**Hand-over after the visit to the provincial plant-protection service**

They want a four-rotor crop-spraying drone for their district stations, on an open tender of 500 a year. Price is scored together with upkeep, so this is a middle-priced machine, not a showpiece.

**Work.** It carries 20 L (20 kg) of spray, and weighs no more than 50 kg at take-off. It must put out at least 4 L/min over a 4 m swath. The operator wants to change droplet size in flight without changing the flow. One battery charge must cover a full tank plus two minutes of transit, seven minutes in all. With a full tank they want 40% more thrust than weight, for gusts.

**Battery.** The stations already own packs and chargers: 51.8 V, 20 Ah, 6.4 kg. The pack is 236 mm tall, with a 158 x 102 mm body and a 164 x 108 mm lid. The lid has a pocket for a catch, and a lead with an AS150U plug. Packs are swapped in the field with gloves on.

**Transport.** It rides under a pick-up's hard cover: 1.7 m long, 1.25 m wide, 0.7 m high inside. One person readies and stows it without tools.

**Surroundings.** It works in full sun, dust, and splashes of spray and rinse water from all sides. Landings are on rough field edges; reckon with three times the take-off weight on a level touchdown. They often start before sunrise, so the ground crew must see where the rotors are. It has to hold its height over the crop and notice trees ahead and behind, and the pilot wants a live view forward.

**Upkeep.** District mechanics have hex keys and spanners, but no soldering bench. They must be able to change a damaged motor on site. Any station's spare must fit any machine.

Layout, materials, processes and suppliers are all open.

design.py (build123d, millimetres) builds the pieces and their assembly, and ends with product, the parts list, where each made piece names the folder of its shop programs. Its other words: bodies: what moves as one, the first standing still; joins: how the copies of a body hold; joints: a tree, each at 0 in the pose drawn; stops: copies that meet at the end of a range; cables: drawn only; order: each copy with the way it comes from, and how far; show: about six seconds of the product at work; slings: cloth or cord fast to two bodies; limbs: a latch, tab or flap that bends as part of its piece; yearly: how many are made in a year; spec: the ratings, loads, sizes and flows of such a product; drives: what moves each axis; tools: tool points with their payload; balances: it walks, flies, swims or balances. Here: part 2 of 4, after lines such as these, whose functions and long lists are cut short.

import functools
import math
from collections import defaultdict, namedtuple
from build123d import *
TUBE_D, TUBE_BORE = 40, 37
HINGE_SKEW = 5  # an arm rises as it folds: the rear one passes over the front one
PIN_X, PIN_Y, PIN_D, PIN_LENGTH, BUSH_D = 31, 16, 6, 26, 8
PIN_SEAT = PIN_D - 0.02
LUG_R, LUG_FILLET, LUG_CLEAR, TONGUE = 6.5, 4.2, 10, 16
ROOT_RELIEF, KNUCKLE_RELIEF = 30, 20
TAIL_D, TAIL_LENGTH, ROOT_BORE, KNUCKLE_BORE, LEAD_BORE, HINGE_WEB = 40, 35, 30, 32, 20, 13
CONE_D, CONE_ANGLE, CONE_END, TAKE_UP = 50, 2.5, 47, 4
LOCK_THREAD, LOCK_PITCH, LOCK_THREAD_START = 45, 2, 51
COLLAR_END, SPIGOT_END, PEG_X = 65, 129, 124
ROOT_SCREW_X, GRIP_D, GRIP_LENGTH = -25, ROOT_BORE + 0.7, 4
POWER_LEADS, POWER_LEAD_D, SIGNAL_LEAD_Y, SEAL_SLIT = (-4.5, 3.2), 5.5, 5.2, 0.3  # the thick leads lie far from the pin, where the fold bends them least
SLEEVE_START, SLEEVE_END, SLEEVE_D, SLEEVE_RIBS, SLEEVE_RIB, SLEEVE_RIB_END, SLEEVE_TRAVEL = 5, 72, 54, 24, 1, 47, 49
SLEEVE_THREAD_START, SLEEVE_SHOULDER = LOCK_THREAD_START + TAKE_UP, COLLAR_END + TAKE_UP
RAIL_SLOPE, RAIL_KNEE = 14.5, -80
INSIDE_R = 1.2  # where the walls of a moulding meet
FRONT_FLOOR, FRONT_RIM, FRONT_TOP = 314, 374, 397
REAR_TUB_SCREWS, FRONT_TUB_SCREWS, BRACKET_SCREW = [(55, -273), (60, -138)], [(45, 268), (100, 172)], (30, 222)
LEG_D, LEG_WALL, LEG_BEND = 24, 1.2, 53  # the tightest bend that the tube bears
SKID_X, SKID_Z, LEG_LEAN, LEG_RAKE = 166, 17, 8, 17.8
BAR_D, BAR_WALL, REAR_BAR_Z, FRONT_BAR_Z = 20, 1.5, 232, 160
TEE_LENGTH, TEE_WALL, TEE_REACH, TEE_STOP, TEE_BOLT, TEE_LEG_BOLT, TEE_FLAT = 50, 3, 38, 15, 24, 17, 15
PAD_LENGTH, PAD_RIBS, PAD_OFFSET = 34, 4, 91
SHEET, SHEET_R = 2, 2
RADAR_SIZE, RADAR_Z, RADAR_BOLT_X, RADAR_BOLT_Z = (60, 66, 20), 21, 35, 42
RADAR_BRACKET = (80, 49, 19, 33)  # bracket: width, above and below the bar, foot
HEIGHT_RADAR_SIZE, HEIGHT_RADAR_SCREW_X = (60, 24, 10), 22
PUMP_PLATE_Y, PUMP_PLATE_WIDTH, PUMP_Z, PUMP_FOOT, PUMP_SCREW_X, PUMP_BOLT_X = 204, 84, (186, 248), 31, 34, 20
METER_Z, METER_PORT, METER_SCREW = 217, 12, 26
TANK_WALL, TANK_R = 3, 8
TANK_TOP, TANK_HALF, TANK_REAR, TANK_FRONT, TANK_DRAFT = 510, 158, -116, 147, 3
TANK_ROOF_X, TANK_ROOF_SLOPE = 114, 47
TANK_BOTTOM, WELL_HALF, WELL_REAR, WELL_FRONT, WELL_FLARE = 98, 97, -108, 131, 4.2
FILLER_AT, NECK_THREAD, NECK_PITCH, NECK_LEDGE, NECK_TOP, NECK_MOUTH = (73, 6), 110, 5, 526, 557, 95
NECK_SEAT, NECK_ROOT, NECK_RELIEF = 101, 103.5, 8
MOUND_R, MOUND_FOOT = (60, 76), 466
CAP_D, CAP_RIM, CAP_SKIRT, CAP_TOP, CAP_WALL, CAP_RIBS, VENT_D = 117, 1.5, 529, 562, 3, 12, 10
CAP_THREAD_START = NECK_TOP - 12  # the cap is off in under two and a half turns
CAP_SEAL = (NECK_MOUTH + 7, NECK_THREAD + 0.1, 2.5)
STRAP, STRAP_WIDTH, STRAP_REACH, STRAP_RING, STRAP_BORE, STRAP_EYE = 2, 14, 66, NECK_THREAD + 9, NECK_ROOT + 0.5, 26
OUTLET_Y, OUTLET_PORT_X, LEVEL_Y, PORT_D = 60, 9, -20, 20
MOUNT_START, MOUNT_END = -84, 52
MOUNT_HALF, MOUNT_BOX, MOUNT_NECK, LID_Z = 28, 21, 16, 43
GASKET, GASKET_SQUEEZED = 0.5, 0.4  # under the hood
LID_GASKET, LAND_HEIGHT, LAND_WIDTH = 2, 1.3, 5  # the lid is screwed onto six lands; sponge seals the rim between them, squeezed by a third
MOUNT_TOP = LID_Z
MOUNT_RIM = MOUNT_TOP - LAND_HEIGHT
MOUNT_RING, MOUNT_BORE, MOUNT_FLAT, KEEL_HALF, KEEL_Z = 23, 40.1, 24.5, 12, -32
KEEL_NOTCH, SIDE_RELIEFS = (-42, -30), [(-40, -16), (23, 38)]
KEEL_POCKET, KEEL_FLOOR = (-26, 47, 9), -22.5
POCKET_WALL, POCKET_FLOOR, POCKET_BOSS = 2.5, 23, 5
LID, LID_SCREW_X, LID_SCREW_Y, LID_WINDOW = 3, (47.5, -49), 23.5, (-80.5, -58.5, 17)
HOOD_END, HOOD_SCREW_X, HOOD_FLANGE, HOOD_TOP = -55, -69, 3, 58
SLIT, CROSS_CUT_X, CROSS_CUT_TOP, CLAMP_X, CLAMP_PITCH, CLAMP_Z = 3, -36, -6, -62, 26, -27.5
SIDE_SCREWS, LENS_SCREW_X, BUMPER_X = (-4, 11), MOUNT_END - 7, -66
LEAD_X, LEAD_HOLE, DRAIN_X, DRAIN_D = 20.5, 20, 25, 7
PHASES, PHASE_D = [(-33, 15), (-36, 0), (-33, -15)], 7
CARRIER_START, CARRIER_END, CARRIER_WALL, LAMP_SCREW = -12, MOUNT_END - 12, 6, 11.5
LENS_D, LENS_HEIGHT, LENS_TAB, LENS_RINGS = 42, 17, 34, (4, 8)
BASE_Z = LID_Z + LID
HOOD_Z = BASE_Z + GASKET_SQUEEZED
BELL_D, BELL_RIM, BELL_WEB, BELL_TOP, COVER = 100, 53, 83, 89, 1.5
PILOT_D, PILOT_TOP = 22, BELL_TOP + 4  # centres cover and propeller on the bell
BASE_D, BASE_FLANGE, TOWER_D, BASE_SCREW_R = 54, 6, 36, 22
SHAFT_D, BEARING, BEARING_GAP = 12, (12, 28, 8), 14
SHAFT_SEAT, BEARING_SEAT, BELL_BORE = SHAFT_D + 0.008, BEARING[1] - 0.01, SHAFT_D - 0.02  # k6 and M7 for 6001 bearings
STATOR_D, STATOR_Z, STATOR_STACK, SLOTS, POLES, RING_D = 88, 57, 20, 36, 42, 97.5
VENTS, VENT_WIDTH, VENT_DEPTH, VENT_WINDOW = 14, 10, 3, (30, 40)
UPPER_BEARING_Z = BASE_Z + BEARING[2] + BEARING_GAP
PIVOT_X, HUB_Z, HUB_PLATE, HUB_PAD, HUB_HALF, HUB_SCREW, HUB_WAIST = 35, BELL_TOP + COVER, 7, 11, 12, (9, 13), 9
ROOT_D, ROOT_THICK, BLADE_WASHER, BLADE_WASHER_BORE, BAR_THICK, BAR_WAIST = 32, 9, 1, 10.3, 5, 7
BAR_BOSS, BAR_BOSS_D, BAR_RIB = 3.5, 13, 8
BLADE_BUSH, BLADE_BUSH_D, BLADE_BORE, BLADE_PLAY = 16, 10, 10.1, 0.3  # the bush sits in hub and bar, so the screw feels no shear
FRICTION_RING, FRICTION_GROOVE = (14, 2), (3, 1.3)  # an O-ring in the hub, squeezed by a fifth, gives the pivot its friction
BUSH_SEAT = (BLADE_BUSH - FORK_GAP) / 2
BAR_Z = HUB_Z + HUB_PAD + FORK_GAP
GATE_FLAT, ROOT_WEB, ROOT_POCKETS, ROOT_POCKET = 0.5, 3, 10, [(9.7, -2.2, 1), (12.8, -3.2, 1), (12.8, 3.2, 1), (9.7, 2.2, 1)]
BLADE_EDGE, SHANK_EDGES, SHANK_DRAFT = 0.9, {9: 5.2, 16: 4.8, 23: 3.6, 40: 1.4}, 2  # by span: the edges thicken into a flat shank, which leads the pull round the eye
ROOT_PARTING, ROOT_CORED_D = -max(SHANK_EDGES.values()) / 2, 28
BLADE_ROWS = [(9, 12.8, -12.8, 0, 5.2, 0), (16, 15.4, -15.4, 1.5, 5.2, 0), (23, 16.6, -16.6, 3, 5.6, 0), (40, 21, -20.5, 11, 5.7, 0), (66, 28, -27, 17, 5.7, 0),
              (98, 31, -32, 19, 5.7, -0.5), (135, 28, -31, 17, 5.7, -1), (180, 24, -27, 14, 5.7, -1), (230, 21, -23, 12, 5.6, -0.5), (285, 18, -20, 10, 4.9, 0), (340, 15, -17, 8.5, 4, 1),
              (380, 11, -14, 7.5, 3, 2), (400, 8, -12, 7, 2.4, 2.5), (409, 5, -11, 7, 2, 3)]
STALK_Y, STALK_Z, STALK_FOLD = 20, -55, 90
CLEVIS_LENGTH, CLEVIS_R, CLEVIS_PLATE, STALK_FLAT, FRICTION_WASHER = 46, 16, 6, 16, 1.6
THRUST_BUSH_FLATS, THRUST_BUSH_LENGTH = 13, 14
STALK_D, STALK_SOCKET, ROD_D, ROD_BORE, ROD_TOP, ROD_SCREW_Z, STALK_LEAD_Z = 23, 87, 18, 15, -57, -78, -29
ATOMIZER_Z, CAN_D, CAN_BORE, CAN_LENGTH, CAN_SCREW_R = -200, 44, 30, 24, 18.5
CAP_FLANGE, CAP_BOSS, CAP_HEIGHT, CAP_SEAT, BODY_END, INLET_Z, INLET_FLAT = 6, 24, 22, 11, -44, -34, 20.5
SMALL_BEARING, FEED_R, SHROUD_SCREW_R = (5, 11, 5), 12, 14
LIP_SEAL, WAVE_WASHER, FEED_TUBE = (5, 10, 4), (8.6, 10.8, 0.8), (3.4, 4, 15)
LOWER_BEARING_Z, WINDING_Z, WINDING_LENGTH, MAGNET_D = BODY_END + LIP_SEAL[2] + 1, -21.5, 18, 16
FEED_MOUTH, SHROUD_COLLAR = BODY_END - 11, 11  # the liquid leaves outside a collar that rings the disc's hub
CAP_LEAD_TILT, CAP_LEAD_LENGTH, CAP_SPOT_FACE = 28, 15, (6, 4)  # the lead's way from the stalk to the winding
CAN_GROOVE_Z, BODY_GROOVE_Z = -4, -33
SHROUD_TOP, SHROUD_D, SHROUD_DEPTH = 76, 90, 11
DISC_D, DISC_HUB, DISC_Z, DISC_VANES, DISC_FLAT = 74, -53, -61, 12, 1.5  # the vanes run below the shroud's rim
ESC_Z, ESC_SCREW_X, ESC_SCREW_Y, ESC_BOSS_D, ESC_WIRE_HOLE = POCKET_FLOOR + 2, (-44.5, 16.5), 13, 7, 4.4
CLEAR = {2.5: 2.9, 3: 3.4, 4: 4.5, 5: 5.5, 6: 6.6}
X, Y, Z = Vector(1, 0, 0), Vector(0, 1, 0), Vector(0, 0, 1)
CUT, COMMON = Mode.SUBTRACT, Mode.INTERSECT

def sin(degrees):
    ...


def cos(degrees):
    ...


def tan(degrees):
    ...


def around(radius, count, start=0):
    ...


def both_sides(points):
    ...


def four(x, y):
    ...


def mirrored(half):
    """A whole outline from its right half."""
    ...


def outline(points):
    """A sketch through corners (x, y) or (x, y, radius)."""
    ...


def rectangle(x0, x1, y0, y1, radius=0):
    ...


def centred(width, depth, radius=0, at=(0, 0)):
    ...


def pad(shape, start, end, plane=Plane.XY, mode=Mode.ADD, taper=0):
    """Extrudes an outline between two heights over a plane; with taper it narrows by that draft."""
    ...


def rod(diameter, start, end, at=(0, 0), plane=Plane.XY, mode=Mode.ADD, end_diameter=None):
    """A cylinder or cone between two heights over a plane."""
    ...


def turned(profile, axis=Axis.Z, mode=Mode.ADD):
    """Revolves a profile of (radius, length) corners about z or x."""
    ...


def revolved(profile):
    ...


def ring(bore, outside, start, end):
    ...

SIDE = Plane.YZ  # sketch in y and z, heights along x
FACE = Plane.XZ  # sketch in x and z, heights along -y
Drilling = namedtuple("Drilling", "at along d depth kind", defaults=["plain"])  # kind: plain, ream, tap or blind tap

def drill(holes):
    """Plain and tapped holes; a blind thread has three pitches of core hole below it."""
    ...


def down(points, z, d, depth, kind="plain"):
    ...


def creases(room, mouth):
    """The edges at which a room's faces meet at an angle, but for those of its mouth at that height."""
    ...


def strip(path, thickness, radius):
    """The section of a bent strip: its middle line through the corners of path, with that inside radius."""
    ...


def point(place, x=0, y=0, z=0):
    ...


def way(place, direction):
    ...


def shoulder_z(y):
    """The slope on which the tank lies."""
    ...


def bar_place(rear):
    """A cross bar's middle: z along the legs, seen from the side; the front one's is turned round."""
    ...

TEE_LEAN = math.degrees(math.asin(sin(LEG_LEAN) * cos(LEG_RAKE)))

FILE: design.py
TEE_LEG = Plane((0, 0, 0), x_dir=(cos(TEE_LEAN), 0, -sin(TEE_LEAN)), z_dir=(sin(TEE_LEAN), 0, cos(TEE_LEAN)))
TEE_BOLTS = [(TEE_BOLT, 0), (TEE_LEG_BOLT * sin(TEE_LEAN), TEE_LEG_BOLT * cos(TEE_LEAN))]


def tee_holes():
    return [Drilling((x, -TEE_FLAT - 0.5, z), (0, 1, 0), 4.2, 2 * TEE_FLAT + 1) for x, z in TEE_BOLTS]


def tee_skin():
    with BuildPart() as tee:
        rod(LEG_D + 2 * TEE_WALL - 0.4, -TEE_LENGTH / 2, TEE_LENGTH / 2, plane=TEE_LEG)
        rod(BAR_D + 2 * TEE_WALL, 0, TEE_REACH, plane=SIDE)
        for at in TEE_BOLTS:
            for s in (1, -1):
                rod(11, 0, s * TEE_FLAT, at, FACE, end_diameter=10)
    return tee.part


def tee_cores():
    """The leg's bore, drafted from its middle up and down."""
    return [Solid.make_cone(LEG_D / 2 + 0.05, LEG_D / 2 + 0.3, TEE_LENGTH / 2, Plane((0, 0, 0), z_dir=TEE_LEG.z_dir * s)) for s in (1, -1)]


TEE_SOCKET = Drilling((TEE_REACH, 0, 0), (-1, 0, 0), BAR_D + 0.1, TEE_REACH - TEE_STOP)


def make_tee():
    with BuildPart() as tee:
        add(tee_skin())
        add(tee_cores(), mode=CUT)
        drill([TEE_SOCKET, *tee_holes()])
    return tee.part


def make_foot_pad():
    pitch, root = PAD_LENGTH / PAD_RIBS, LEG_D / 2 + 2
    crests = [corner for k in range(PAD_RIBS) for corner in ((root, k * pitch + 0.6), (SKID_Z, k * pitch + 1.8, 1.2), (SKID_Z, (k + 1) * pitch - 1.8, 1.2), (root, (k + 1) * pitch - 0.6))]
    with BuildPart() as foot:
        turned([(LEG_D / 2, 0), (root, 0), *crests, (root, PAD_LENGTH), (LEG_D / 2, PAD_LENGTH)])
    return foot.part


def radar_path():
    """The radar bracket's middle line in y and z, about its cross bar; its foot is level."""
    _, above, below, foot = RADAR_BRACKET
    y = -BAR_D / 2 - SHEET / 2
    return [(y, above), (y, -below), (y - foot, -below)]


def radar_foot():
    """Under the bracket's foot, where height radar or compass sits: z up."""
    return Pos(0, *radar_path()[1]) * Pos(0, -21, -SHEET / 2)


RADAR_SCREWS = both_sides([(RADAR_BOLT_X, 0), (RADAR_BOLT_X, RADAR_BOLT_Z)])


def radar_bracket_holes():
    return ([Drilling((x, -BAR_D / 2, z), (0, -1, 0), CLEAR[4], SHEET) for x, z in RADAR_SCREWS]
            + [Drilling(tuple(point(radar_foot(), s * HEIGHT_RADAR_SCREW_X)), tuple(way(radar_foot(), Z)), CLEAR[3], SHEET) for s in (1, -1)])


def make_radar_bracket():
    with BuildPart() as bracket:
        pad(strip(radar_path(), SHEET, SHEET_R), -RADAR_BRACKET[0] / 2, RADAR_BRACKET[0] / 2, SIDE)
        drill(radar_bracket_holes())
    return bracket.part


def pump_path():
    """The pump bracket's middle line, from the front tub down to the front cross bar."""
    top, bottom = FRONT_FLOOR - SHEET / 2, FRONT_BAR_Z - BAR_D / 2 - SHEET / 2
    return [(BRACKET_SCREW[1] + 12, top), (PUMP_PLATE_Y, top), (PUMP_PLATE_Y, bottom), (bar_place(False).position.Y + 8, bottom)]  # ends short of the radar's bracket


def pump_bracket_holes():
    face, foot = PUMP_PLATE_Y + SHEET / 2, FRONT_BAR_Z - BAR_D / 2
    return (down(both_sides([BRACKET_SCREW]), FRONT_FLOOR, CLEAR[3], SHEET) + down(both_sides([BRACKET_SCREW]), foot, 12, SHEET)
            + down(both_sides([(PUMP_BOLT_X, bar_place(False).position.Y)]), foot, CLEAR[4], SHEET) + down([(0, 251)], foot, 36, SHEET)
            + [Drilling((x, face, z), (0, -1, 0), CLEAR[4], SHEET) for x, z in both_sides([(PUMP_SCREW_X, z) for z in PUMP_Z])]
            + [Drilling((s * METER_SCREW, face, METER_Z), (0, -1, 0), CLEAR[3], SHEET) for s in (1, -1)] + [Drilling((0, face, 285), (0, -1, 0), 30, SHEET)])


def make_pump_bracket():
    with BuildPart() as bracket:
        pad(strip(pump_path(), SHEET, SHEET_R), -PUMP_PLATE_WIDTH / 2, PUMP_PLATE_WIDTH / 2, SIDE)
        drill(pump_bracket_holes())
    return bracket.part


# ======================================================================================== Tank
SHOULDER = Plane((0, RAIL_KNEE, shoulder_z(RAIL_KNEE)), x_dir=X, z_dir=(0, sin(RAIL_SLOPE), cos(RAIL_SLOPE)))


def rounded_block(planes, wall):
    """What lies behind all the planes, a wall further in, with every edge rounded."""
    with BuildPart() as block:
        pad(centred(500, 500), 0, 600)
        for plane in planes:
            split(bisect_by=plane.offset(-wall), keep=Keep.BOTTOM)
        fillet(block.edges(), TANK_R - wall)
    return block.part


def walls(half, z, leans):
    """Planes through the edges of an outline at a height, each leaning in above it by its angle."""
    points, planes = mirrored(half), []
    for a, b in zip(points, points[1:] + points[:1]):
        normal = Vector(b[1] - a[1], a[0] - b[0]).normalized()
        planes.append(Plane((*a, z), z_dir=normal * cos(leans(normal)) + Z * sin(leans(normal))))
    return planes


@functools.cache
def tank_body(wall=0.0):
    """The tank's outside or the room in it: a roofed shoulder, a deep well, and a mound for the filler neck."""
    roofs = [Plane((s * TANK_ROOF_X, 0, TANK_TOP), z_dir=(s * sin(TANK_ROOF_SLOPE), 0, cos(TANK_ROOF_SLOPE))) for s in (1, -1)]
    shoulder = [(TANK_HALF - 26, TANK_REAR), (TANK_HALF, TANK_REAR + 18), (TANK_HALF, TANK_FRONT - 45), (TANK_HALF - 48, TANK_FRONT)]
    well = [(WELL_HALF - 18, WELL_REAR), (WELL_HALF, WELL_REAR + 42), (WELL_HALF, WELL_FRONT - 62), (WELL_HALF - 26, WELL_FRONT)]
    upper = [*walls(shoulder, 430, lambda normal: TANK_DRAFT / (3 if abs(normal.X) < 0.1 else 1)), *roofs, Plane.XY.offset(TANK_TOP), -SHOULDER]
    lower = [*walls(well, TANK_BOTTOM, lambda normal: -max(1, WELL_FLARE * abs(normal.X))), -Plane.XY.offset(TANK_BOTTOM), SHOULDER.offset(24)]
    ledge, foot = MOUND_R
    with BuildPart() as mound:
        turned([(0, MOUND_FOOT), (foot - wall, MOUND_FOOT), (ledge + 0.5 - wall, NECK_LEDGE - wall, 5 - wall), (0, NECK_LEDGE - wall)])
    with BuildPart() as body:
        add(rounded_block(upper, wall))
        add(rounded_block(lower, wall))
        if wall:
            seam = [edge for edge in body.edges() if all(abs(SHOULDER.to_local_coords(edge @ t).Z - wall) < 1e-3 and abs((edge @ t).X) < WELL_HALF + 30
                                                         and WELL_REAR - 5 < (edge @ t).Y < WELL_FRONT + 5 for t in (0, 0.5, 1))]
            fillet(seam, wall - 1)
        with Locations(FILLER_AT):
            add(mound.part)
    return body.part


def tank_holes():
    return [Drilling((0, y, TANK_BOTTOM), (0, 0, 1), PORT_D, TANK_WALL + 1) for y in (OUTLET_Y, LEVEL_Y)]


def make_tank():
    with BuildPart() as tank:
        add(tank_body())
        add(tank_body(TANK_WALL), mode=CUT)
        rod(NECK_SEAT, NECK_LEDGE - TANK_WALL - 1, NECK_LEDGE, FILLER_AT, mode=CUT)
        drill(tank_holes())
    return tank.part


NECK_PROFILE = [(NECK_MOUTH / 2, NECK_LEDGE - TANK_WALL), (NECK_SEAT / 2 - 0.7, NECK_LEDGE - TANK_WALL), (NECK_SEAT / 2 - 0.1, NECK_LEDGE - TANK_WALL + 0.6), (NECK_SEAT / 2 - 0.1, NECK_LEDGE),
                (NECK_ROOT / 2, NECK_LEDGE), (NECK_ROOT / 2, NECK_LEDGE + NECK_RELIEF), (NECK_THREAD / 2, NECK_LEDGE + NECK_RELIEF), (NECK_THREAD / 2, NECK_TOP - 1),
                (NECK_THREAD / 2 - 1, NECK_TOP), (NECK_MOUTH / 2, NECK_TOP)]


def make_filler_neck():
    """Carries the cap's thread; spin-welded into the tank's mouth."""
    return revolved(NECK_PROFILE)


def cap_skin():
    radius = CAP_D / 2
    with BuildPart() as cap:
        turned([(0, CAP_SKIRT), (radius + CAP_RIM, CAP_SKIRT), (radius + CAP_RIM - 0.1, CAP_SKIRT + 4), (radius, CAP_SKIRT + 5), (radius - 0.6, CAP_TOP, 3), (34, CAP_TOP),
                (32, CAP_TOP + 1), (0, CAP_TOP + 1)])
        for k in range(CAP_RIBS):  # grips round the skirt; every third runs on over the crown
            plane = Plane(Rot(0, 0, 20 + k * 360 / CAP_RIBS))
            pad(rectangle(radius - 3, radius + 1.2, -2.5, 2.5, 1.2), CAP_SKIRT + 3, CAP_TOP - 5, plane, taper=1)
            if k % 3 == 0:
                pad(rectangle(radius - 20, radius - 4, -1.5, 1.5, 1), CAP_TOP - 1, CAP_TOP + 4, plane, taper=3)
    return cap.part


def make_filler_cap():
    with BuildPart() as cap:
        add(cap_skin())
        rod(NECK_THREAD, CAP_SKIRT, CAP_TOP - CAP_WALL, mode=CUT)
        rod(NECK_THREAD + 1, CAP_SKIRT, CAP_THREAD_START, mode=CUT, end_diameter=NECK_THREAD + 0.4)
        rod(CAP_SEAL[0] - 0.6, CAP_TOP - CAP_WALL, CAP_TOP - CAP_WALL + 0.6, mode=CUT, end_diameter=CAP_SEAL[0] - 1.2)  # the seal's seat stands proud
        rod(VENT_D + 0.1, CAP_TOP - CAP_WALL, CAP_TOP + 1, mode=CUT, end_diameter=VENT_D)
    return cap.part


def make_cap_seal():
    with BuildPart() as seal:
        bore, outside, thickness = CAP_SEAL
        turned(ring(bore, outside, 0, thickness))
    return seal.part


def make_cap_tether():
    """An eye that swivels under the vent, a strap, and a ring that is caught under the neck's thread."""
    low, high = NECK_LEDGE, CAP_TOP + 1 + STRAP
    with BuildPart() as tether:
        for d, z in ((STRAP_RING, low), (STRAP_EYE, high - STRAP)):
            rod(d, z, z + STRAP)
            pad(rectangle(0, STRAP_REACH, -STRAP_WIDTH / 2, STRAP_WIDTH / 2), z, z + STRAP)
        with BuildSketch(FACE):
            with Locations((STRAP_REACH, (low + high) / 2)):
                Circle((high - low) / 2)
                Circle((high - low) / 2 - STRAP, mode=CUT)
                Rectangle(high - low, high - low, align=(Align.MAX, Align.CENTER), mode=CUT)
        extrude(amount=STRAP_WIDTH / 2, both=True)
        rod(STRAP_BORE, low, low + STRAP, mode=CUT)
        rod(VENT_D + 0.5, high - STRAP, high, mode=CUT)
    return tether.part


# ======================================================================================== Arm hinge
def cone_r(x):
    """Both halves of the hinge lie in one cone, on which the sleeve wedges."""
    return CONE_D / 2 - x * tan(CONE_ANGLE)


ROOT_PROFILE = [(ROOT_BORE / 2, -TAIL_LENGTH + 1), (ROOT_BORE / 2 + 1, -TAIL_LENGTH), (TAIL_D / 2 - 0.8, -TAIL_LENGTH), (TAIL_D / 2 - 0.02, -TAIL_LENGTH + 0.8),
                (TAIL_D / 2 - 0.02, 0), (cone_r(0), 0), (cone_r(PIN_X + LUG_R), PIN_X + LUG_R), (LEAD_BORE / 2, PIN_X + LUG_R), (LEAD_BORE / 2, PIN_X - HINGE_WEB),
                (ROOT_BORE / 2, PIN_X - HINGE_WEB)]
KNUCKLE_PROFILE = [(LEAD_BORE / 2, PIN_X - LUG_R), (cone_r(PIN_X - LUG_R), PIN_X - LUG_R), (cone_r(CONE_END), CONE_END), (LOCK_THREAD / 2 - 1.5, CONE_END),
                   (LOCK_THREAD / 2 - 1.5, LOCK_THREAD_START), (LOCK_THREAD / 2, LOCK_THREAD_START), (LOCK_THREAD / 2, COLLAR_END - 1.3), (LOCK_THREAD / 2 - 1.3, COLLAR_END),
                   (TUBE_BORE / 2 - 0.05, COLLAR_END), (TUBE_BORE / 2 - 0.05, SPIGOT_END - 1), (TUBE_BORE / 2 - 0.8, SPIGOT_END), (KNUCKLE_BORE / 2, SPIGOT_END),
                   (KNUCKLE_BORE / 2, PIN_X + HINGE_WEB), (LEAD_BORE / 2, PIN_X + HINGE_WEB)]


def hinge_relief(root):
    """What is milled from a half of the hinge, seen along the pin. Its two straight flanks are the fold's stops."""
    s, angle = (1, ROOT_RELIEF) if root else (-1, KNUCKLE_RELIEF)
    flank = (PIN_X - s * 12 / tan(angle), PIN_Y + 12)
    with BuildSketch() as sketch:
        Polygon(*[(PIN_X, -30), (PIN_X + s * 10, -30), (PIN_X + s * 10, flank[1]), flank, (PIN_X, PIN_Y)][::s], align=None)
        with Locations((PIN_X, PIN_Y)):
            Circle(LUG_R, mode=CUT)
        fillet(sketch.vertices().sort_by_distance((PIN_X, PIN_Y, 0))[:2], LUG_FILLET)
    return sketch.sketch


def fork_slot():
    """Seen along the arm: room for the knuckle's tongue in the root."""
    return rectangle(-2, 32, -TONGUE / 2, TONGUE / 2, 3.2)


def fork_steps():
    return [rectangle(5, 34, *sorted((s * (TONGUE / 2 - 0.05), s * 34)), 3.2) for s in (1, -1)]


def pin_hole(d, kind="ream"):
    return Drilling((PIN_X, PIN_Y, 20), (0, 0, -1), d, 40, kind)


def root_holes(skew):
    return [Drilling((ROOT_SCREW_X, s * TAIL_D / 2 * sin(skew), s * TAIL_D / 2 * cos(skew)), (0, -s * sin(skew), -s * cos(skew)), 5, (TAIL_D - ROOT_BORE) / 2 + 1, "tap") for s in (1, -1)]


def hinge_root(skew):
    """The fixed half: a tail for the corner block, the sleeve's cone, and a fork. Its screw holes set the pin's lean."""
    with BuildPart() as root:
        turned(ROOT_PROFILE, Axis.X)
        pad(hinge_relief(True), -30, 30, mode=CUT)
        pad(fork_slot(), PIN_X - LUG_CLEAR, PIN_X + LUG_CLEAR, SIDE, CUT)
        drill([pin_hole(PIN_SEAT), *root_holes(skew)])
    return root.part


def make_right_hand_hinge_root():
    return hinge_root(HINGE_SKEW)


def make_left_hand_hinge_root():
    return hinge_root(-HINGE_SKEW)


def peg_holes(outside, *size):
    """Two screws peg the bonded tube to the knuckle; their heads stop the loosened sleeve."""
    return [Drilling((PEG_X, 0, s * outside / 2), (0, 0, -s), *size) for s in (1, -1)]


KNUCKLE_PEGS = peg_holes(TUBE_BORE, 3, 3, "tap")


def make_hinge_knuckle():
    """The moving half: a tongue, the sleeve's thread, and a spigot for the tube."""
    with BuildPart() as knuckle:
        turned(KNUCKLE_PROFILE, Axis.X)
        pad(hinge_relief(False), -30, 30, mode=CUT)
        for step in fork_steps():
            pad(step, PIN_X - LUG_CLEAR, PIN_X + LUG_CLEAR, SIDE, CUT)
        drill([pin_hole(BUSH_D), *KNUCKLE_PEGS])
    return knuckle.part


def slit_hole(at, d, to):
    """A lead's hole in a rubber seal, and the slit through which the lead is pressed in from the side."""
    reach = Vector(to) - Vector(at)
    with BuildSketch() as hole:
        with Locations(Location(at, math.degrees(math.atan2(reach.Y, reach.X)))):
            Circle(d / 2)
            Rectangle(reach.length, SEAL_SLIT, align=(Align.MIN, Align.CENTER))
    return hole.sketch


def grip_holes():
    (power_y, power_z), d, rim = POWER_LEADS, POWER_LEAD_D, GRIP_D / 2 + 1
    return [outline(centred(d, 2 * power_z + d, d / 2 - 0.01, (power_y, 0))), slit_hole((power_y, 0), d - 1, (-rim, 0)), slit_hole((SIGNAL_LEAD_Y, 0), 3, (rim, 0))]


def make_lead_grip():
    """A slit rubber plug in the hinge root: it closes round the finished harness, so that the fold doesn't pull on its lugs."""
    with BuildPart() as grip:
        rod(GRIP_D, 0, GRIP_LENGTH)
        for hole in grip_holes():
            pad(hole, 0, GRIP_LENGTH, mode=CUT)
    return grip.part


def sleeve_section():
    """The extrusion: a thick tube with grip ribs."""
    with BuildSketch() as section:
        Circle(SLEEVE_D / 2)
        with PolarLocations(SLEEVE_D / 2 + SLEEVE_RIB - 1.5, SLEEVE_RIBS):
            RectangleRounded(3, 3.6, 0.8)
        Circle(TUBE_D / 2 - 1, mode=CUT)
    return section.sketch


def sleeve_profile(bore=LOCK_THREAD):
    """What the lathe leaves of it; bore: the diameter where the thread lies."""
    radius, lip, mouth = SLEEVE_D / 2, TUBE_D / 2 + 0.25, SLEEVE_START + 0.6
    return [(cone_r(mouth) + 0.6, SLEEVE_START), (radius + 2, SLEEVE_START), (radius + 2, SLEEVE_RIB_END - 2.6), (radius - 0.6, SLEEVE_RIB_END), (radius - 0.6, SLEEVE_END - 12),
            (radius - 1.8, SLEEVE_END - 11), (radius - 1.8, SLEEVE_END, 3), (lip + 0.4, SLEEVE_END), (lip, SLEEVE_END - 0.4), (lip, SLEEVE_SHOULDER), (bore / 2, SLEEVE_SHOULDER),
            (bore / 2, SLEEVE_THREAD_START), (cone_r(SLEEVE_THREAD_START - 0.5) + 0.01, SLEEVE_THREAD_START - 0.5), (cone_r(mouth) + 0.01, mouth)]


def make_lock_sleeve():
    """Runs greased on the knuckle's thread until its cone grips both halves of the hinge; 4 mm of travel, 0.35 mm of diameter, are left for tolerance and wear."""
    with BuildPart() as sleeve:
        pad(sleeve_section(), SLEEVE_START, SLEEVE_END, SIDE)
        turned(sleeve_profile(), Axis.X, COMMON)
    return sleeve.part


# ======================================================================================== Motor mount
def mount_section(bore=MOUNT_BORE):
    """The extrusion: controller box, tube ring with a flat on each side, and keel."""
    with BuildSketch() as section:
        Circle(MOUNT_RING)
        Rectangle(2 * MOUNT_FLAT, 11)
        add(outline(mirrored([(MOUNT_NECK, 12), (MOUNT_NECK, MOUNT_BOX), (MOUNT_HALF, MOUNT_BOX, 2), (MOUNT_HALF, MOUNT_TOP)])))
        add(outline(mirrored([(KEEL_HALF, KEEL_Z, 1.5), (KEEL_HALF, -12)])))
        Circle(bore / 2, mode=CUT)
    return section.sketch


def lid_screws():
    return [(x, s * LID_SCREW_Y) for x in LID_SCREW_X for s in (1, -1)]


def hood_screws():
    return [(HOOD_SCREW_X, s * LID_SCREW_Y) for s in (1, -1)]


def lid_lands(clear=0.0):
    """Seen from above: a land round each screw of lid and hood, out to the mount's edges; the gasket passes inside them."""
    half, reach = LAND_WIDTH / 2 + clear, 2 * LAND_WIDTH
    return [rectangle(x - half, x + (reach if x > 0 else half), *sorted((y - math.copysign(half, y), y + math.copysign(reach, y))), half - 0.5)
            for x, y in lid_screws() + hood_screws()]


def mount_rim(shape, clear=0.0):
    """What the lands leave of an outline."""
    with BuildSketch() as rim:
        add(outline(shape))
        for land in lid_lands(clear):
            add(outline(land), mode=CUT)
    return rim.sketch


def mount_plan():
    return rectangle(MOUNT_START, MOUNT_END, -MOUNT_HALF, MOUNT_HALF)


def esc_screws():
    return [(x, s * ESC_SCREW_Y) for x in ESC_SCREW_X for s in (1, -1)]


def mount_pocket(floor=False):
    """Room for the speed controller, round the lid's screw bosses; at its floor a ledge stays for each rear screw of the board."""
    wide, narrow, r = MOUNT_HALF - POCKET_WALL, LID_SCREW_Y - POCKET_BOSS, ESC_BOSS_D / 2
    back, front, tip = ESC_SCREW_X[0] + r, LID_SCREW_X[0] - POCKET_BOSS, ESC_SCREW_Y - r
    step = [(back - 2 * r, narrow, 4.5), (back - 2 * r, tip, r - 0.1), (back, tip, r - 0.1)] if floor else [(back, narrow, 2)]
    half = [(MOUNT_START + POCKET_WALL, narrow, 4.5), *step, (back, wide, 4.5), (front, wide, 4.5), (front, narrow, 2), (MOUNT_END - POCKET_WALL, narrow, 4.5)]
    return [*[(x, -y, r) for x, y, r in half], *reversed(half)]


def side_reliefs():
    """Each flat is milled down to the ring between the pads of its screws."""
    reliefs = []
    for start, end in SIDE_RELIEFS:
        for s in (1, -1):
            reliefs.append(rectangle(start - 3, end + 3, *sorted((s * (MOUNT_RING + 0.2), s * (MOUNT_RING + 20))), 8))
    return reliefs


def keel_pocket():
    start, end, half = KEEL_POCKET
    return rectangle(start, end, -half, half, 4.5)


def mount_top_holes():
    return (down(lid_screws() + hood_screws(), MOUNT_TOP, 3, 8.5, "blind tap") + down(esc_screws(), ESC_Z, 3, 5.2, "blind tap")
            + down([(LEAD_X, 0)], POCKET_FLOOR, LEAD_HOLE, 6))


def mount_side_holes():
    holes = [Drilling((x, s * MOUNT_FLAT, 0), (0, -s, 0), *size) for s in (1, -1)
             for x, size in (*[(x, (4, 5, "tap")) for x in SIDE_SCREWS], (LENS_SCREW_X, (3, 5, "tap")), (BUMPER_X, (4, 5, "tap")))]
    return (holes + [Drilling((CLAMP_X + s * CLAMP_PITCH / 2, KEEL_HALF, CLAMP_Z), (0, -1, 0), CLEAR[4], 2 * KEEL_HALF) for s in (1, -1)])


DRAIN_HOLE = Drilling((DRAIN_X, 0, KEEL_FLOOR), (0, 0, 1), DRAIN_D, 4)

def make_motor_mount():
    """Bored for tube and lamp carrier. A slit and a cross cut free the clamp's jaws."""
    with BuildPart() as mount:
        pad(mount_section(), MOUNT_START, MOUNT_END, SIDE)
        pad(mount_rim(mount_plan()), MOUNT_RIM, MOUNT_TOP, mode=CUT)
        pad(mount_pocket(), ESC_Z, MOUNT_TOP, mode=CUT)
        pad(mount_pocket(floor=True), POCKET_FLOOR, ESC_Z, mode=CUT)
        for at in esc_screws()[2:]:
            rod(ESC_BOSS_D, POCKET_FLOOR, ESC_Z, at)
        pad(keel_pocket(), KEEL_Z, KEEL_FLOOR, mode=CUT)
        pad(rectangle(*KEEL_NOTCH, -MOUNT_RING, MOUNT_RING), KEEL_Z, KEEL_FLOOR, mode=CUT)
        for relief in side_reliefs():
            pad(relief, KEEL_Z, 8, mode=CUT)
        pad(rectangle(MOUNT_START, CROSS_CUT_X, -SLIT / 2, SLIT / 2), KEEL_Z, -19, mode=CUT)
        pad(centred(SLIT, 2 * MOUNT_HALF, 0, (CROSS_CUT_X, 0)), KEEL_Z, CROSS_CUT_TOP, mode=CUT)
        drill([*mount_top_holes(), *mount_side_holes(), DRAIN_HOLE])
    return mount.part


def lid_outline(end=MOUNT_END):
    return rectangle(MOUNT_START, end, -MOUNT_HALF, MOUNT_HALF, 2)


def lid_window():
    """The tall capacitors rise through it into the hood."""
    start, end, half = LID_WINDOW
    return rectangle(start, end, -half, half, 3)


def lid_holes():
    return (down(lid_screws() + hood_screws(), LID, CLEAR[3], LID) + down(around(BASE_SCREW_R, 4, 45), LID, CLEAR[4], LID) + down([(0, 0)], LID, 23, LID)
            + down(PHASES, LID, PHASE_D, LID))


def make_mount_lid():
    """Carries the motor, and lifts off with it."""
    with BuildPart() as lid:
        pad(lid_outline(), 0, LID)
        pad(lid_window(), 0, LID, mode=CUT)
        drill(lid_holes())
    return lid.part


def gasket_shapes(hood):
    """Outline, window, screw holes and thickness of the gasket under the hood, or of the one under the lid, which the lands locate."""
    if hood:
        return lid_outline(HOOD_END), lid_window(), down(hood_screws(), GASKET, CLEAR[3], GASKET), GASKET
    window = [(x + math.copysign(0.6, -x), y - math.copysign(0.6, y), r) for x, y, r in mount_pocket()]
    return mount_rim(lid_outline(), 0.05), window, [], LID_GASKET


def gasket(hood):
    shape, window, holes, thickness = gasket_shapes(hood)
    with BuildPart() as sheet:
        pad(shape, 0, thickness)
        pad(window, 0, thickness, mode=CUT)
        if holes:
            drill(holes)
    return sheet.part


def make_lid_gasket():
    return gasket(False)


def make_hood_gasket():
    return gasket(True)


def hood_skin():
    with BuildPart() as hood:
        pad(rectangle(MOUNT_START, HOOD_END, -MOUNT_HALF, MOUNT_HALF, 2.5), HOOD_Z, HOOD_TOP, taper=2)
        chamfer(hood.edges().group_by(Axis.Z)[-1], 1)
        for x, y in hood_screws():
            pad(centred(7.5, 14, 3.5, (x, y + math.copysign(3.25, y))), HOOD_Z + HOOD_FLANGE, HOOD_TOP, mode=CUT, taper=-1)
    return hood.part


def make_capacitor_hood():
    with BuildPart() as room:
        pad(rectangle(MOUNT_START + 2, HOOD_END - 2, -MOUNT_HALF + 2, MOUNT_HALF - 2), HOOD_Z, HOOD_TOP - 2, taper=2)
        for x, y in hood_screws():
            pad(centred(11.5, 18, 5, (x, y + math.copysign(3.25, y))), HOOD_Z, HOOD_TOP, mode=CUT, taper=-1)
        fillet(creases(room.part, HOOD_Z), INSIDE_R)
    with BuildPart() as hood:
        add(hood_skin())
        add(room.part, mode=CUT)
        drill(down(hood_screws(), HOOD_Z + HOOD_FLANGE, CLEAR[3], HOOD_FLANGE))
    return hood.part


CARRIER_PROFILE = [(15, CARRIER_START), (TUBE_D / 2 - 0.6, CARRIER_START), (TUBE_D / 2, CARRIER_START + 0.6), (TUBE_D / 2, CARRIER_END - 1), (TUBE_D / 2 - 1, CARRIER_END),
                   (7, CARRIER_END), (7, CARRIER_END - CARRIER_WALL), (15, CARRIER_END - CARRIER_WALL)]


def carrier_holes():
    return [*[Drilling((x, s * TUBE_D / 2, 0), (0, -s, 0), 4.2, 5.5) for x in SIDE_SCREWS for s in (1, -1)],
            Drilling((LEAD_X, 0, TUBE_D / 2), (0, 0, -1), LEAD_HOLE - 2, 16), Drilling((DRAIN_X, 0, -TUBE_D / 2), (0, 0, 1), DRAIN_D, 13.5),
            *[Drilling((CARRIER_END, s * LAMP_SCREW, 0), (-1, 0, 0), 2.5, CARRIER_WALL, "tap") for s in (1, -1)]]


def make_lamp_carrier():
    """Closes the mount's bore, leads the cables up to the controller, and carries the lamp board."""
    with BuildPart() as carrier:
        turned(CARRIER_PROFILE, Axis.X)
        drill(carrier_holes())
    return carrier.part


def lens_holes():
    return [Drilling((0, s * TUBE_D / 2, LENS_SCREW_X - MOUNT_END), (0, -s, 0), 3.2, 3) for s in (1, -1)]


def lens_skin():
    radius = LENS_D / 2
    with BuildPart() as lens:
        turned([(0, -11.5), (TUBE_D / 2 - 0.35, -11.5), (TUBE_D / 2 - 0.15, 0), (radius, 0), (radius - 0.3, 6), (radius - 3, LENS_HEIGHT - 4, 8), (radius - 10, LENS_HEIGHT, 8), (0, LENS_HEIGHT)])
        pad(rectangle(-LENS_TAB, -radius + 3, -9, 9, 5), 0, 3, taper=1)  # a tab to pull it by
    return lens.part


def lens_blank():
    radius = LENS_D / 2
    with BuildPart() as lens:
        add(lens_skin())
        turned([(0, -11.5), (radius - 2.8, -11.5), (radius - 3.1, 6), (radius - 5, LENS_HEIGHT - 5.5, 6), (radius - 10.5, LENS_HEIGHT - 2.2, 6), (0, LENS_HEIGHT - 2.2)], mode=CUT)
        for r in LENS_RINGS:  # ribs inside the dome spread the light
            turned([(r - 0.3, LENS_HEIGHT - 3), (r + 0.3, LENS_HEIGHT - 3), (r + 0.8, LENS_HEIGHT - 2), (r - 0.8, LENS_HEIGHT - 2)])
    return lens.part


def make_lamp_lens():
    with BuildPart() as lens:
        add(lens_blank())
        drill(lens_holes())
    return lens.part


# ======================================================================================== Motor
SEAT_TOP = UPPER_BEARING_Z + BEARING[2]
BASE_PROFILE = [(BEARING[1] / 2 + 0.5, BASE_Z), (BASE_D / 2 - 0.5, BASE_Z), (BASE_D / 2, BASE_Z + 0.5), (BASE_D / 2, BASE_Z + BASE_FLANGE), (TOWER_D / 2 + 1.5, BASE_Z + BASE_FLANGE),
                (TOWER_D / 2 + 1.5, STATOR_Z), (TOWER_D / 2 - 0.02, STATOR_Z), (TOWER_D / 2 - 0.02, SEAT_TOP + 1), (TOWER_D / 2 - 0.8, SEAT_TOP + 2), (12, SEAT_TOP + 2), (12, SEAT_TOP),
                (BEARING_SEAT / 2, SEAT_TOP), (BEARING_SEAT / 2, BASE_Z + 0.5)]  # the bore takes two 6001 bearings
BELL_PROFILE = [(BELL_BORE / 2, BELL_WEB + 0.5), (SHAFT_D / 2 + 0.5, BELL_WEB), (RING_D / 2 - 2, BELL_WEB), (RING_D / 2 - 2, STATOR_Z + STATOR_STACK + 1), (RING_D / 2, STATOR_Z + STATOR_STACK + 1),
                (RING_D / 2, BELL_RIM + 0.4), (RING_D / 2 + 0.4, BELL_RIM), (BELL_D / 2, BELL_RIM), (BELL_D / 2, BELL_TOP - 0.5), (BELL_D / 2 - 0.5, BELL_TOP),
                (PILOT_D / 2 - 0.01, BELL_TOP), (PILOT_D / 2 - 0.01, PILOT_TOP - 0.4), (PILOT_D / 2 - 0.4, PILOT_TOP), (BELL_BORE / 2, PILOT_TOP)]
SHAFT_PROFILE = [(0, BASE_Z - 2.5), (8, BASE_Z - 2.5), (8, BASE_Z), (SHAFT_SEAT / 2, BASE_Z), (SHAFT_SEAT / 2, PILOT_TOP - 1), (SHAFT_D / 2 - 0.5, PILOT_TOP - 0.5), (0, PILOT_TOP - 0.5)]
SHAFT_HOLE = Drilling((0, 0, PILOT_TOP - 0.5), (0, 0, -1), 6, 12, "blind tap")
INNER_SPACER = ring(SHAFT_D + 0.1, 16, 0, BEARING_GAP)
OUTER_SPACER = ring(24, BEARING[1] - 0.1, 0, BEARING_GAP)
BELL_SPACER = ring(SHAFT_D + 0.1, 16, 0, BELL_WEB - SEAT_TOP)


def base_holes():
    return [Drilling((x, y, BASE_Z), (0, 0, 1), 4, BASE_FLANGE, "tap") for x, y in around(BASE_SCREW_R, 4, 45)]


def make_motor_base():
    with BuildPart() as base:
        turned(BASE_PROFILE)
        drill(base_holes())
    return base.part


def bell_holes():
    return down(four(*HUB_SCREW), BELL_TOP, 4, BELL_TOP - BELL_WEB, "tap")


def make_motor_bell():
    """Carries the magnet ring; the grooves under its cover pump air through the windings."""
    with BuildPart() as bell:
        turned(BELL_PROFILE)
        inner, outer = VENT_WINDOW
        for end, depth in ((outer, BELL_TOP - BELL_WEB), (BELL_D / 2 + VENT_WIDTH, VENT_DEPTH)):
            with BuildSketch(Plane.XY.offset(BELL_TOP)):
                with PolarLocations((inner + end) / 2, VENTS):
                    SlotCenterToCenter(end - inner, VENT_WIDTH)
            extrude(amount=-depth, mode=CUT)
        drill(bell_holes())
    return bell.part


def cover_holes():
    return down(four(*HUB_SCREW), COVER, CLEAR[4], COVER) + down([(0, 0)], COVER, PILOT_D + 0.2, COVER)


def make_bell_cover():
    with BuildPart() as cover:
        rod(BELL_D, 0, COVER)
        drill(cover_holes())
    return cover.part


def make_motor_shaft():
    with BuildPart() as shaft:
        turned(SHAFT_PROFILE)
        drill([SHAFT_HOLE])
    return shaft.part


def make_inner_spacer():
    return revolved(INNER_SPACER)


def make_outer_spacer():
    return revolved(OUTER_SPACER)


def make_bell_spacer():
    return revolved(BELL_SPACER)


# ======================================================================================== Propeller
PIVOTS = [(PIVOT_X, 0), (-PIVOT_X, 0)]
HUB_PILOT = Drilling((0, 0, 0), (0, 0, 1), PILOT_D, PILOT_TOP - HUB_Z + 2)  # bored for the bell's pilot; it holds the washer too
HUB_RECESS = Drilling((0, 0, 0), (0, 0, 1), 12, HUB_PILOT.depth + 3.5)  # clears the bell's screw
FRICTION_D = sum(FRICTION_RING)


def hub_holes():
    return down(four(*HUB_SCREW), HUB_PLATE, CLEAR[4], HUB_PLATE) + down(PIVOTS, HUB_PAD, 6, HUB_PAD, "tap")


def hub_outline():
    x, y = HUB_SCREW
    return mirrored([(x + 5, -y - 5, 4.5), (x + 10, -HUB_HALF, 5), (PIVOT_X + HUB_HALF, -HUB_HALF, HUB_HALF - 0.1), (PIVOT_X + HUB_HALF, HUB_HALF, HUB_HALF - 0.1),
                     (x + 10, HUB_HALF, 5), (x + 5, y + 5, 4.5)])


def hub_web():
    return centred(2 * PIVOT_X - ROOT_D - 1, 2 * HUB_WAIST, 2)


def hub_pads():
    """Seen from above: the raised strip whose ends carry the blades."""
    with BuildSketch() as pads:
        for x, _ in PIVOTS:
            add(outline(centred(2 * HUB_HALF, 2 * HUB_HALF, HUB_HALF - 0.1, (x, 0))))
        Rectangle(2 * PIVOT_X, 2 * HUB_WAIST)
        fillet([corner for corner in pads.vertices() if abs(abs(corner.Y) - HUB_WAIST) < 1e-3 and PIVOT_X - HUB_HALF < abs(corner.X) < PIVOT_X], 4.5)
    return pads.sketch


def make_blade_hub():
    """Sits on the bell's pilot; its web stops the folding blades, and the bushes space the bar."""
    width, depth = FRICTION_GROOVE
    with BuildPart() as hub:
        pad(hub_outline(), 0, HUB_PLATE)
        pad(hub_pads(), HUB_PLATE, HUB_PAD)
        pad(hub_web(), HUB_PAD, BAR_Z - HUB_Z - 0.1)
        for at in PIVOTS:
            with BuildSketch(Plane.XY.offset(HUB_PAD)):
                with Locations(at):
                    Circle((FRICTION_D + width) / 2)
                    Circle((FRICTION_D - width) / 2, mode=CUT)
            extrude(amount=-depth, mode=CUT)
        drill([*hub_holes(), *down(PIVOTS, HUB_PAD, BLADE_BUSH_D, BUSH_SEAT), HUB_PILOT, HUB_RECESS])
    return hub.part


def blade_bar_outline():
    return mirrored([(15, -BAR_WAIST, 6), (24, -HUB_HALF, 6), (PIVOT_X + HUB_HALF, -HUB_HALF, HUB_HALF - 0.1), (PIVOT_X + HUB_HALF, HUB_HALF, HUB_HALF - 0.1),
                     (24, HUB_HALF, 6), (15, BAR_WAIST, 6)])


def blade_bar_ridge():
    """Seen from above: a boss under each screw's head, and the rib between them."""
    with BuildSketch() as ridge:
        Rectangle(2 * PIVOT_X, BAR_RIB)
        with Locations(*PIVOTS):
            Circle(BAR_BOSS_D / 2)
        fillet([corner for corner in ridge.vertices() if abs(abs(corner.Y) - BAR_RIB / 2) < 1e-3], 5.5)
    return ridge.sketch


def blade_bar_holes():
    return down(PIVOTS, BAR_THICK + BAR_BOSS, 6.2, BAR_THICK + BAR_BOSS)


def make_blade_bar():
    with BuildPart() as bar:
        pad(blade_bar_outline(), 0, BAR_THICK)
        pad(blade_bar_ridge(), BAR_THICK, BAR_THICK + BAR_BOSS)
        drill([*blade_bar_holes(), *down(PIVOTS, BUSH_SEAT, BLADE_BUSH_D, BUSH_SEAT)])
    return bar.part


AEROFOIL = [(0, 0, 0.03), (0.03, 0.3, 0.31), (0.1, 0.55, 0.46), (0.25, 0.9, 0.5), (0.45, 1, 0.46), (0.65, 0.85, 0.3), (0.85, 0.45, 0.13), (1, 0, 0.05)]  # chord, camber, half thickness


def blade_faces(row, hand):
    """Upper and lower curve of one section, from the leading edge to the trailing edge."""
    x, lead, trail, twist, thick, rise = row
    chord, edge, curves = lead - trail, SHANK_EDGES.get(x, BLADE_EDGE), []
    for s, lean in ((1, (edge - BLADE_EDGE) * tan(SHANK_DRAFT)), (-1, 0)):
        points = [(x, hand * (lead - lean - f * (chord - 2 * lean)),
                   rise + (0.5 - f) * chord * tan(twist) + (camber - 0.6) * chord * min(twist, 10) / 300 + s * max(half * thick, edge / 2))
                  for f, camber, half in AEROFOIL]
        curves.append(Edge.make_spline(points, parameters=[math.sqrt(f) for f, _, _ in AEROFOIL]))
    return curves


def blade_root():
    """The pivot boss, cored out under its washers."""
    heel = -ROOT_D / 2 + GATE_FLAT
    with BuildPart() as root:
        for s in (1, -1):
            rod(ROOT_D, ROOT_PARTING, s * ROOT_THICK / 2, end_diameter=ROOT_D - 0.4)
            for k in range(ROOT_POCKETS):
                pad(ROOT_POCKET, s * ROOT_THICK / 2, s * ROOT_WEB / 2, Plane(Rot(0, 0, k * 360 / ROOT_POCKETS)), CUT, taper=1)
        rod(BLADE_BORE, -ROOT_THICK / 2, ROOT_THICK / 2, mode=CUT)  # without draft, so that it bears on the bush over its whole length
        pad([(heel, ROOT_PARTING), (heel + 0.1, 5), (heel - 2, 5), (heel - 2, -5), (heel + 0.1, -5)], -8, 8, FACE, CUT)  # where the gate is cut off
    return root.part


def blade(hand):
    """hand 1 runs anticlockwise, -1 is its mirror image."""
    sections = []
    for row in BLADE_ROWS:
        upper, lower = blade_faces(row, hand)
        sections.append(Face(Wire([upper, Edge.make_line(upper @ 1, lower @ 1), lower, Edge.make_line(lower @ 0, upper @ 0)])))
    with BuildPart() as vane:
        loft(sections)
        rod(ROOT_CORED_D, -ROOT_THICK / 2, ROOT_THICK / 2, mode=CUT)
        add(blade_root())
    return vane.part


def make_anticlockwise_blade():
    return blade(1)


def make_clockwise_blade():
    return blade(-1)


def make_blade_washer():
    return revolved(ring(BLADE_WASHER_BORE, 2 * HUB_HALF, 0, BLADE_WASHER))


BLADE_BUSH_PROFILE = [(3.1, 0), (BLADE_BUSH_D / 2 - 0.3, 0), (BLADE_BUSH_D / 2 - 0.01, 0.3), (BLADE_BUSH_D / 2 - 0.01, BLADE_BUSH - 0.3), (BLADE_BUSH_D / 2 - 0.3, BLADE_BUSH), (3.1, BLADE_BUSH)]


def make_blade_bush():
    return revolved(BLADE_BUSH_PROFILE)


# ======================================================================================== Spray stalk and atomizer
CLEVIS_GAP = STALK_FLAT + 2 * FRICTION_WASHER


def clevis_section():
    back, r = KEEL_HALF - STALK_Y, CLEVIS_R
    return [(-r, -r, 8), (r, -r, r - 1), (r, r, 12), (back + CLEVIS_PLATE, r, 3), (back + CLEVIS_PLATE, 33, 1), (back, 33, 1), (back, 20, 3), (-r, 20, 3)]


def clevis_slot():
    return rectangle(-CLEVIS_GAP / 2, CLEVIS_GAP / 2 + 0.3, -24, STALK_D / 2 + 0.05, 3.5)


def clevis_holes():
    return [Drilling((CLEVIS_LENGTH / 2, 0, 0), (-1, 0, 0), 6.1, CLEVIS_LENGTH), Drilling((CLEVIS_LENGTH / 2, 0, 0), (-1, 0, 0), THRUST_BUSH_FLATS, THRUST_BUSH_LENGTH),
            *[Drilling((s * CLAMP_PITCH / 2, KEEL_HALF - STALK_Y + CLEVIS_PLATE, CLAMP_Z - STALK_Z), (0, -1, 0), CLEAR[4], CLEVIS_PLATE) for s in (1, -1)]]


def make_stalk_bracket():
    """Hangs on the mount's clamp bolts; the slot's floor and end stop the stalk. A hexagon bush slides in one cheek and can't turn the nut that sets the friction."""
    with BuildPart() as bracket:
        pad(clevis_section(), -CLEVIS_LENGTH / 2, CLEVIS_LENGTH / 2, SIDE)
        pad(clevis_slot(), -CLEVIS_R, STALK_D / 2 + 0.05, FACE, CUT)
        drill(clevis_holes())
        pad(hexagon(THRUST_BUSH_FLATS + 0.1), CLEVIS_LENGTH / 2, CLEVIS_LENGTH / 2 - THRUST_BUSH_LENGTH, SIDE, CUT)
    return bracket.part


STALK_PROFILE = [(0, STALK_D / 2 - 0.5), (STALK_D / 2, STALK_D / 2 - 0.5, STALK_D / 2 - 0.5), (STALK_D / 2, -STALK_SOCKET + 1), (STALK_D / 2 - 1, -STALK_SOCKET), (ROD_D / 2 + 0.5, -STALK_SOCKET),
                 (ROD_D / 2 + 0.05, -STALK_SOCKET + 0.45), (ROD_D / 2 + 0.05, ROD_TOP), (7, ROD_TOP), (7, STALK_LEAD_Z + 6), (0, STALK_LEAD_Z + 6)]


def stalk_holes():
    return [Drilling((STALK_FLAT / 2, 0, 0), (-1, 0, 0), 6.1, STALK_FLAT), Drilling((STALK_D / 2, 0, STALK_LEAD_Z), (-1, 0, 0), 9, 7),
            Drilling((-STALK_D / 2, 0, ROD_SCREW_Z), (1, 0, 0), 2.5, 3.5, "tap")]


def make_stalk_socket():
    with BuildPart() as socket:
        turned(STALK_PROFILE)
        for s in (1, -1):
            pad(rectangle(-15, 15, -CLEVIS_R - 4, 15), s * STALK_FLAT / 2, s * 15, SIDE, CUT)
        drill(stalk_holes())
    return socket.part


CAN_SCREWS = around(CAN_SCREW_R, 4, 45)
SEAT_R, JOURNAL_R = SMALL_BEARING[1] / 2 + 0.012, SMALL_BEARING[0] / 2 + 0.002  # G7 and k5 for 685 bearings; retaining compound holds the lower outer ring
SLIDING_TOP = 3 + WAVE_WASHER[2]  # the upper bearing floats under its wave washer
ATOMIZER_CAP_PROFILE = [(SEAT_R, -1.7), (SEAT_R + 0.3, -2), (CAN_BORE / 2 - 0.5, -2), (CAN_BORE / 2 - 0.03, -1.5), (CAN_BORE / 2 - 0.03, 0), (CAN_D / 2, 0), (CAN_D / 2, CAP_FLANGE - 0.5),
                        (CAN_D / 2 - 0.5, CAP_FLANGE), (15, CAP_FLANGE), (CAP_BOSS / 2, CAP_FLANGE + 5.5), (CAP_BOSS / 2, CAP_HEIGHT - 1), (CAP_BOSS / 2 - 1, CAP_HEIGHT), (ROD_D / 2 + 0.5, CAP_HEIGHT), (ROD_D / 2 + 0.05, CAP_HEIGHT - 0.45),
                        (ROD_D / 2 + 0.05, CAP_SEAT), (0, CAP_SEAT), (0, SLIDING_TOP + 1), (4, SLIDING_TOP + 1), (4, SLIDING_TOP), (SEAT_R, SLIDING_TOP)]
CAN_PROFILE = [(CAN_BORE / 2, -CAN_LENGTH + 0.4), (CAN_BORE / 2 + 0.4, -CAN_LENGTH), (CAN_D / 2 - 0.5, -CAN_LENGTH), (CAN_D / 2, -CAN_LENGTH + 0.5), (CAN_D / 2, -0.5), (CAN_D / 2 - 0.5, 0),
               (CAN_BORE / 2 + 0.4, 0), (CAN_BORE / 2, -0.4)]
BODY_PROFILE = [(LIP_SEAL[1] / 2, BODY_END + 0.3), (LIP_SEAL[1] / 2 + 0.3, BODY_END), (CAN_D / 2 - 1, BODY_END), (CAN_D / 2 - 0.5, BODY_END + 0.5), (CAN_D / 2 - 0.5, -CAN_LENGTH), (CAN_BORE / 2 - 0.03, -CAN_LENGTH),
                (CAN_BORE / 2 - 0.03, -CAN_LENGTH + 1.5), (CAN_BORE / 2 - 0.5, -CAN_LENGTH + 2), (SEAT_R + 1, -CAN_LENGTH + 2), (SEAT_R + 1, LOWER_BEARING_Z + 6), (SEAT_R, LOWER_BEARING_Z + 5),
                (SEAT_R, LOWER_BEARING_Z), (4.5, LOWER_BEARING_Z), (4.5, BODY_END + LIP_SEAL[2]), (LIP_SEAL[1] / 2, BODY_END + LIP_SEAL[2])]
SPINDLE_PROFILE = [(0, DISC_Z - 6), (1.6, DISC_Z - 6), (2, DISC_Z - 5.6), (2, DISC_HUB), (JOURNAL_R - 0.2, DISC_HUB), (JOURNAL_R, DISC_HUB + 0.6), (JOURNAL_R, LOWER_BEARING_Z + 5), (3.5, LOWER_BEARING_Z + 5), (3.5, -2),
                   (JOURNAL_R, -2), (JOURNAL_R, 2.7), (2.2, 3), (0, 3)]
SHROUD_SCREWS = [(0, SHROUD_SCREW_R), (0, -SHROUD_SCREW_R)]


CAP_LEAD_HOLE = Drilling((0, 12.5, -4), (0, -sin(CAP_LEAD_TILT), cos(CAP_LEAD_TILT)), 4, CAP_LEAD_LENGTH)


def cap_lead_holes():
    """A spot face in the floor of the tube's seat, and the lead's hole that starts square on it."""
    (d, depth), up = CAP_SPOT_FACE, Vector(CAP_LEAD_HOLE.along)
    floor = Vector(CAP_LEAD_HOLE.at) + up * CAP_LEAD_LENGTH
    return [Drilling(tuple(floor + up * depth), tuple(-up), d, depth), Drilling(tuple(floor), tuple(-up), CAP_LEAD_HOLE.d, CAP_LEAD_LENGTH)]


def atomizer_cap_holes():
    return [*down(CAN_SCREWS, CAP_FLANGE, CLEAR[3], CAP_FLANGE), Drilling((-CAP_BOSS / 2, 0, CAP_HEIGHT - 5), (1, 0, 0), 2.5, 4, "tap")]


def make_atomizer_cap():
    with BuildPart() as cap:
        turned(ATOMIZER_CAP_PROFILE)
        drill([*atomizer_cap_holes(), *cap_lead_holes()])
    return cap.part


def can_holes():
    return down(CAN_SCREWS, 0, CLEAR[3], CAN_LENGTH)


def make_atomizer_can():
    with BuildPart() as can:
        turned(CAN_PROFILE)
        turned(ring(CAN_D - 1, CAN_D, CAN_GROOVE_Z - 1, CAN_GROOVE_Z), mode=CUT)
        drill(can_holes())
    return can.part


def body_holes():
    """Screw holes, and the liquid's way: in at the side, down past the bearing."""
    return [*down(CAN_SCREWS, -CAN_LENGTH, 3, 7, "blind tap"), *[Drilling((x, y, BODY_END), (0, 0, 1), 3, 7, "blind tap") for x, y in SHROUD_SCREWS],
            Drilling((FEED_R, 0, BODY_END), (0, 0, 1), FEED_TUBE[1], INLET_Z - BODY_END + 2), Drilling((INLET_FLAT, 0, INLET_Z), (-1, 0, 0), 6, 7, "blind tap")]


def make_atomizer_body():
    with BuildPart() as body:
        turned(BODY_PROFILE)
        turned(ring(CAN_D - 2, CAN_D, BODY_GROOVE_Z - 2, BODY_GROOVE_Z), mode=CUT)
        pad(rectangle(INLET_FLAT, CAN_D, -10, 10), BODY_END, -CAN_LENGTH, mode=CUT)  # seats the elbow's sealing washer
        drill(body_holes())
    return body.part


def make_atomizer_spindle():
    with BuildPart() as spindle:
        turned(SPINDLE_PROFILE)
        pad(rectangle(DISC_FLAT, 4, -3, 3), DISC_Z - 7, DISC_HUB, mode=CUT)  # drives the disc
    return spindle.part


def shroud_skin():
    return revolved([(0, BODY_END), (SHROUD_TOP / 2, BODY_END, 2), (SHROUD_D / 2, BODY_END - SHROUD_DEPTH), (0, BODY_END - SHROUD_DEPTH)])


def make_atomizer_shroud():
    with BuildPart() as shroud:
        add(shroud_skin())
        turned([(0, BODY_END - 2), (SHROUD_TOP / 2 - 1.2, BODY_END - 2, 1), (SHROUD_D / 2 - 2.3, BODY_END - SHROUD_DEPTH), (0, BODY_END - SHROUD_DEPTH)], mode=CUT)
        turned([(5.5, BODY_END - 2), (7.2, BODY_END - 2), (7, BODY_END - SHROUD_COLLAR), (5.7, BODY_END - SHROUD_COLLAR)])
        drill(down([(0, 0)], BODY_END, 11, 2) + down([(FEED_R, 0)], BODY_END, FEED_TUBE[1] + 0.4, 2) + down(SHROUD_SCREWS, BODY_END, CLEAR[3], 2))
    return shroud.part


def make_atomizer_disc():
    """Its vanes fling the liquid off as mist."""
    with BuildPart() as disc:
        rod(DISC_D, DISC_Z, DISC_Z + 2, end_diameter=DISC_D - 0.2)
        rod(9.4, DISC_Z + 2, DISC_HUB, end_diameter=9)
        with BuildPart(mode=Mode.PRIVATE) as vane:
            pad(rectangle(19, DISC_D / 2 - 0.6, -0.7, 0.7), DISC_Z + 2, DISC_Z + 5, taper=2)
        with PolarLocations(0, DISC_VANES):
            add(vane.part)
        with BuildSketch(Plane.XY.offset(DISC_Z)):
            Circle(2.03)
            with Locations((DISC_FLAT + 0.03, 0)):
                Rectangle(2, 5, align=(Align.MIN, Align.CENTER), mode=CUT)
        extrude(amount=DISC_HUB - DISC_Z, mode=CUT)
    return disc.part
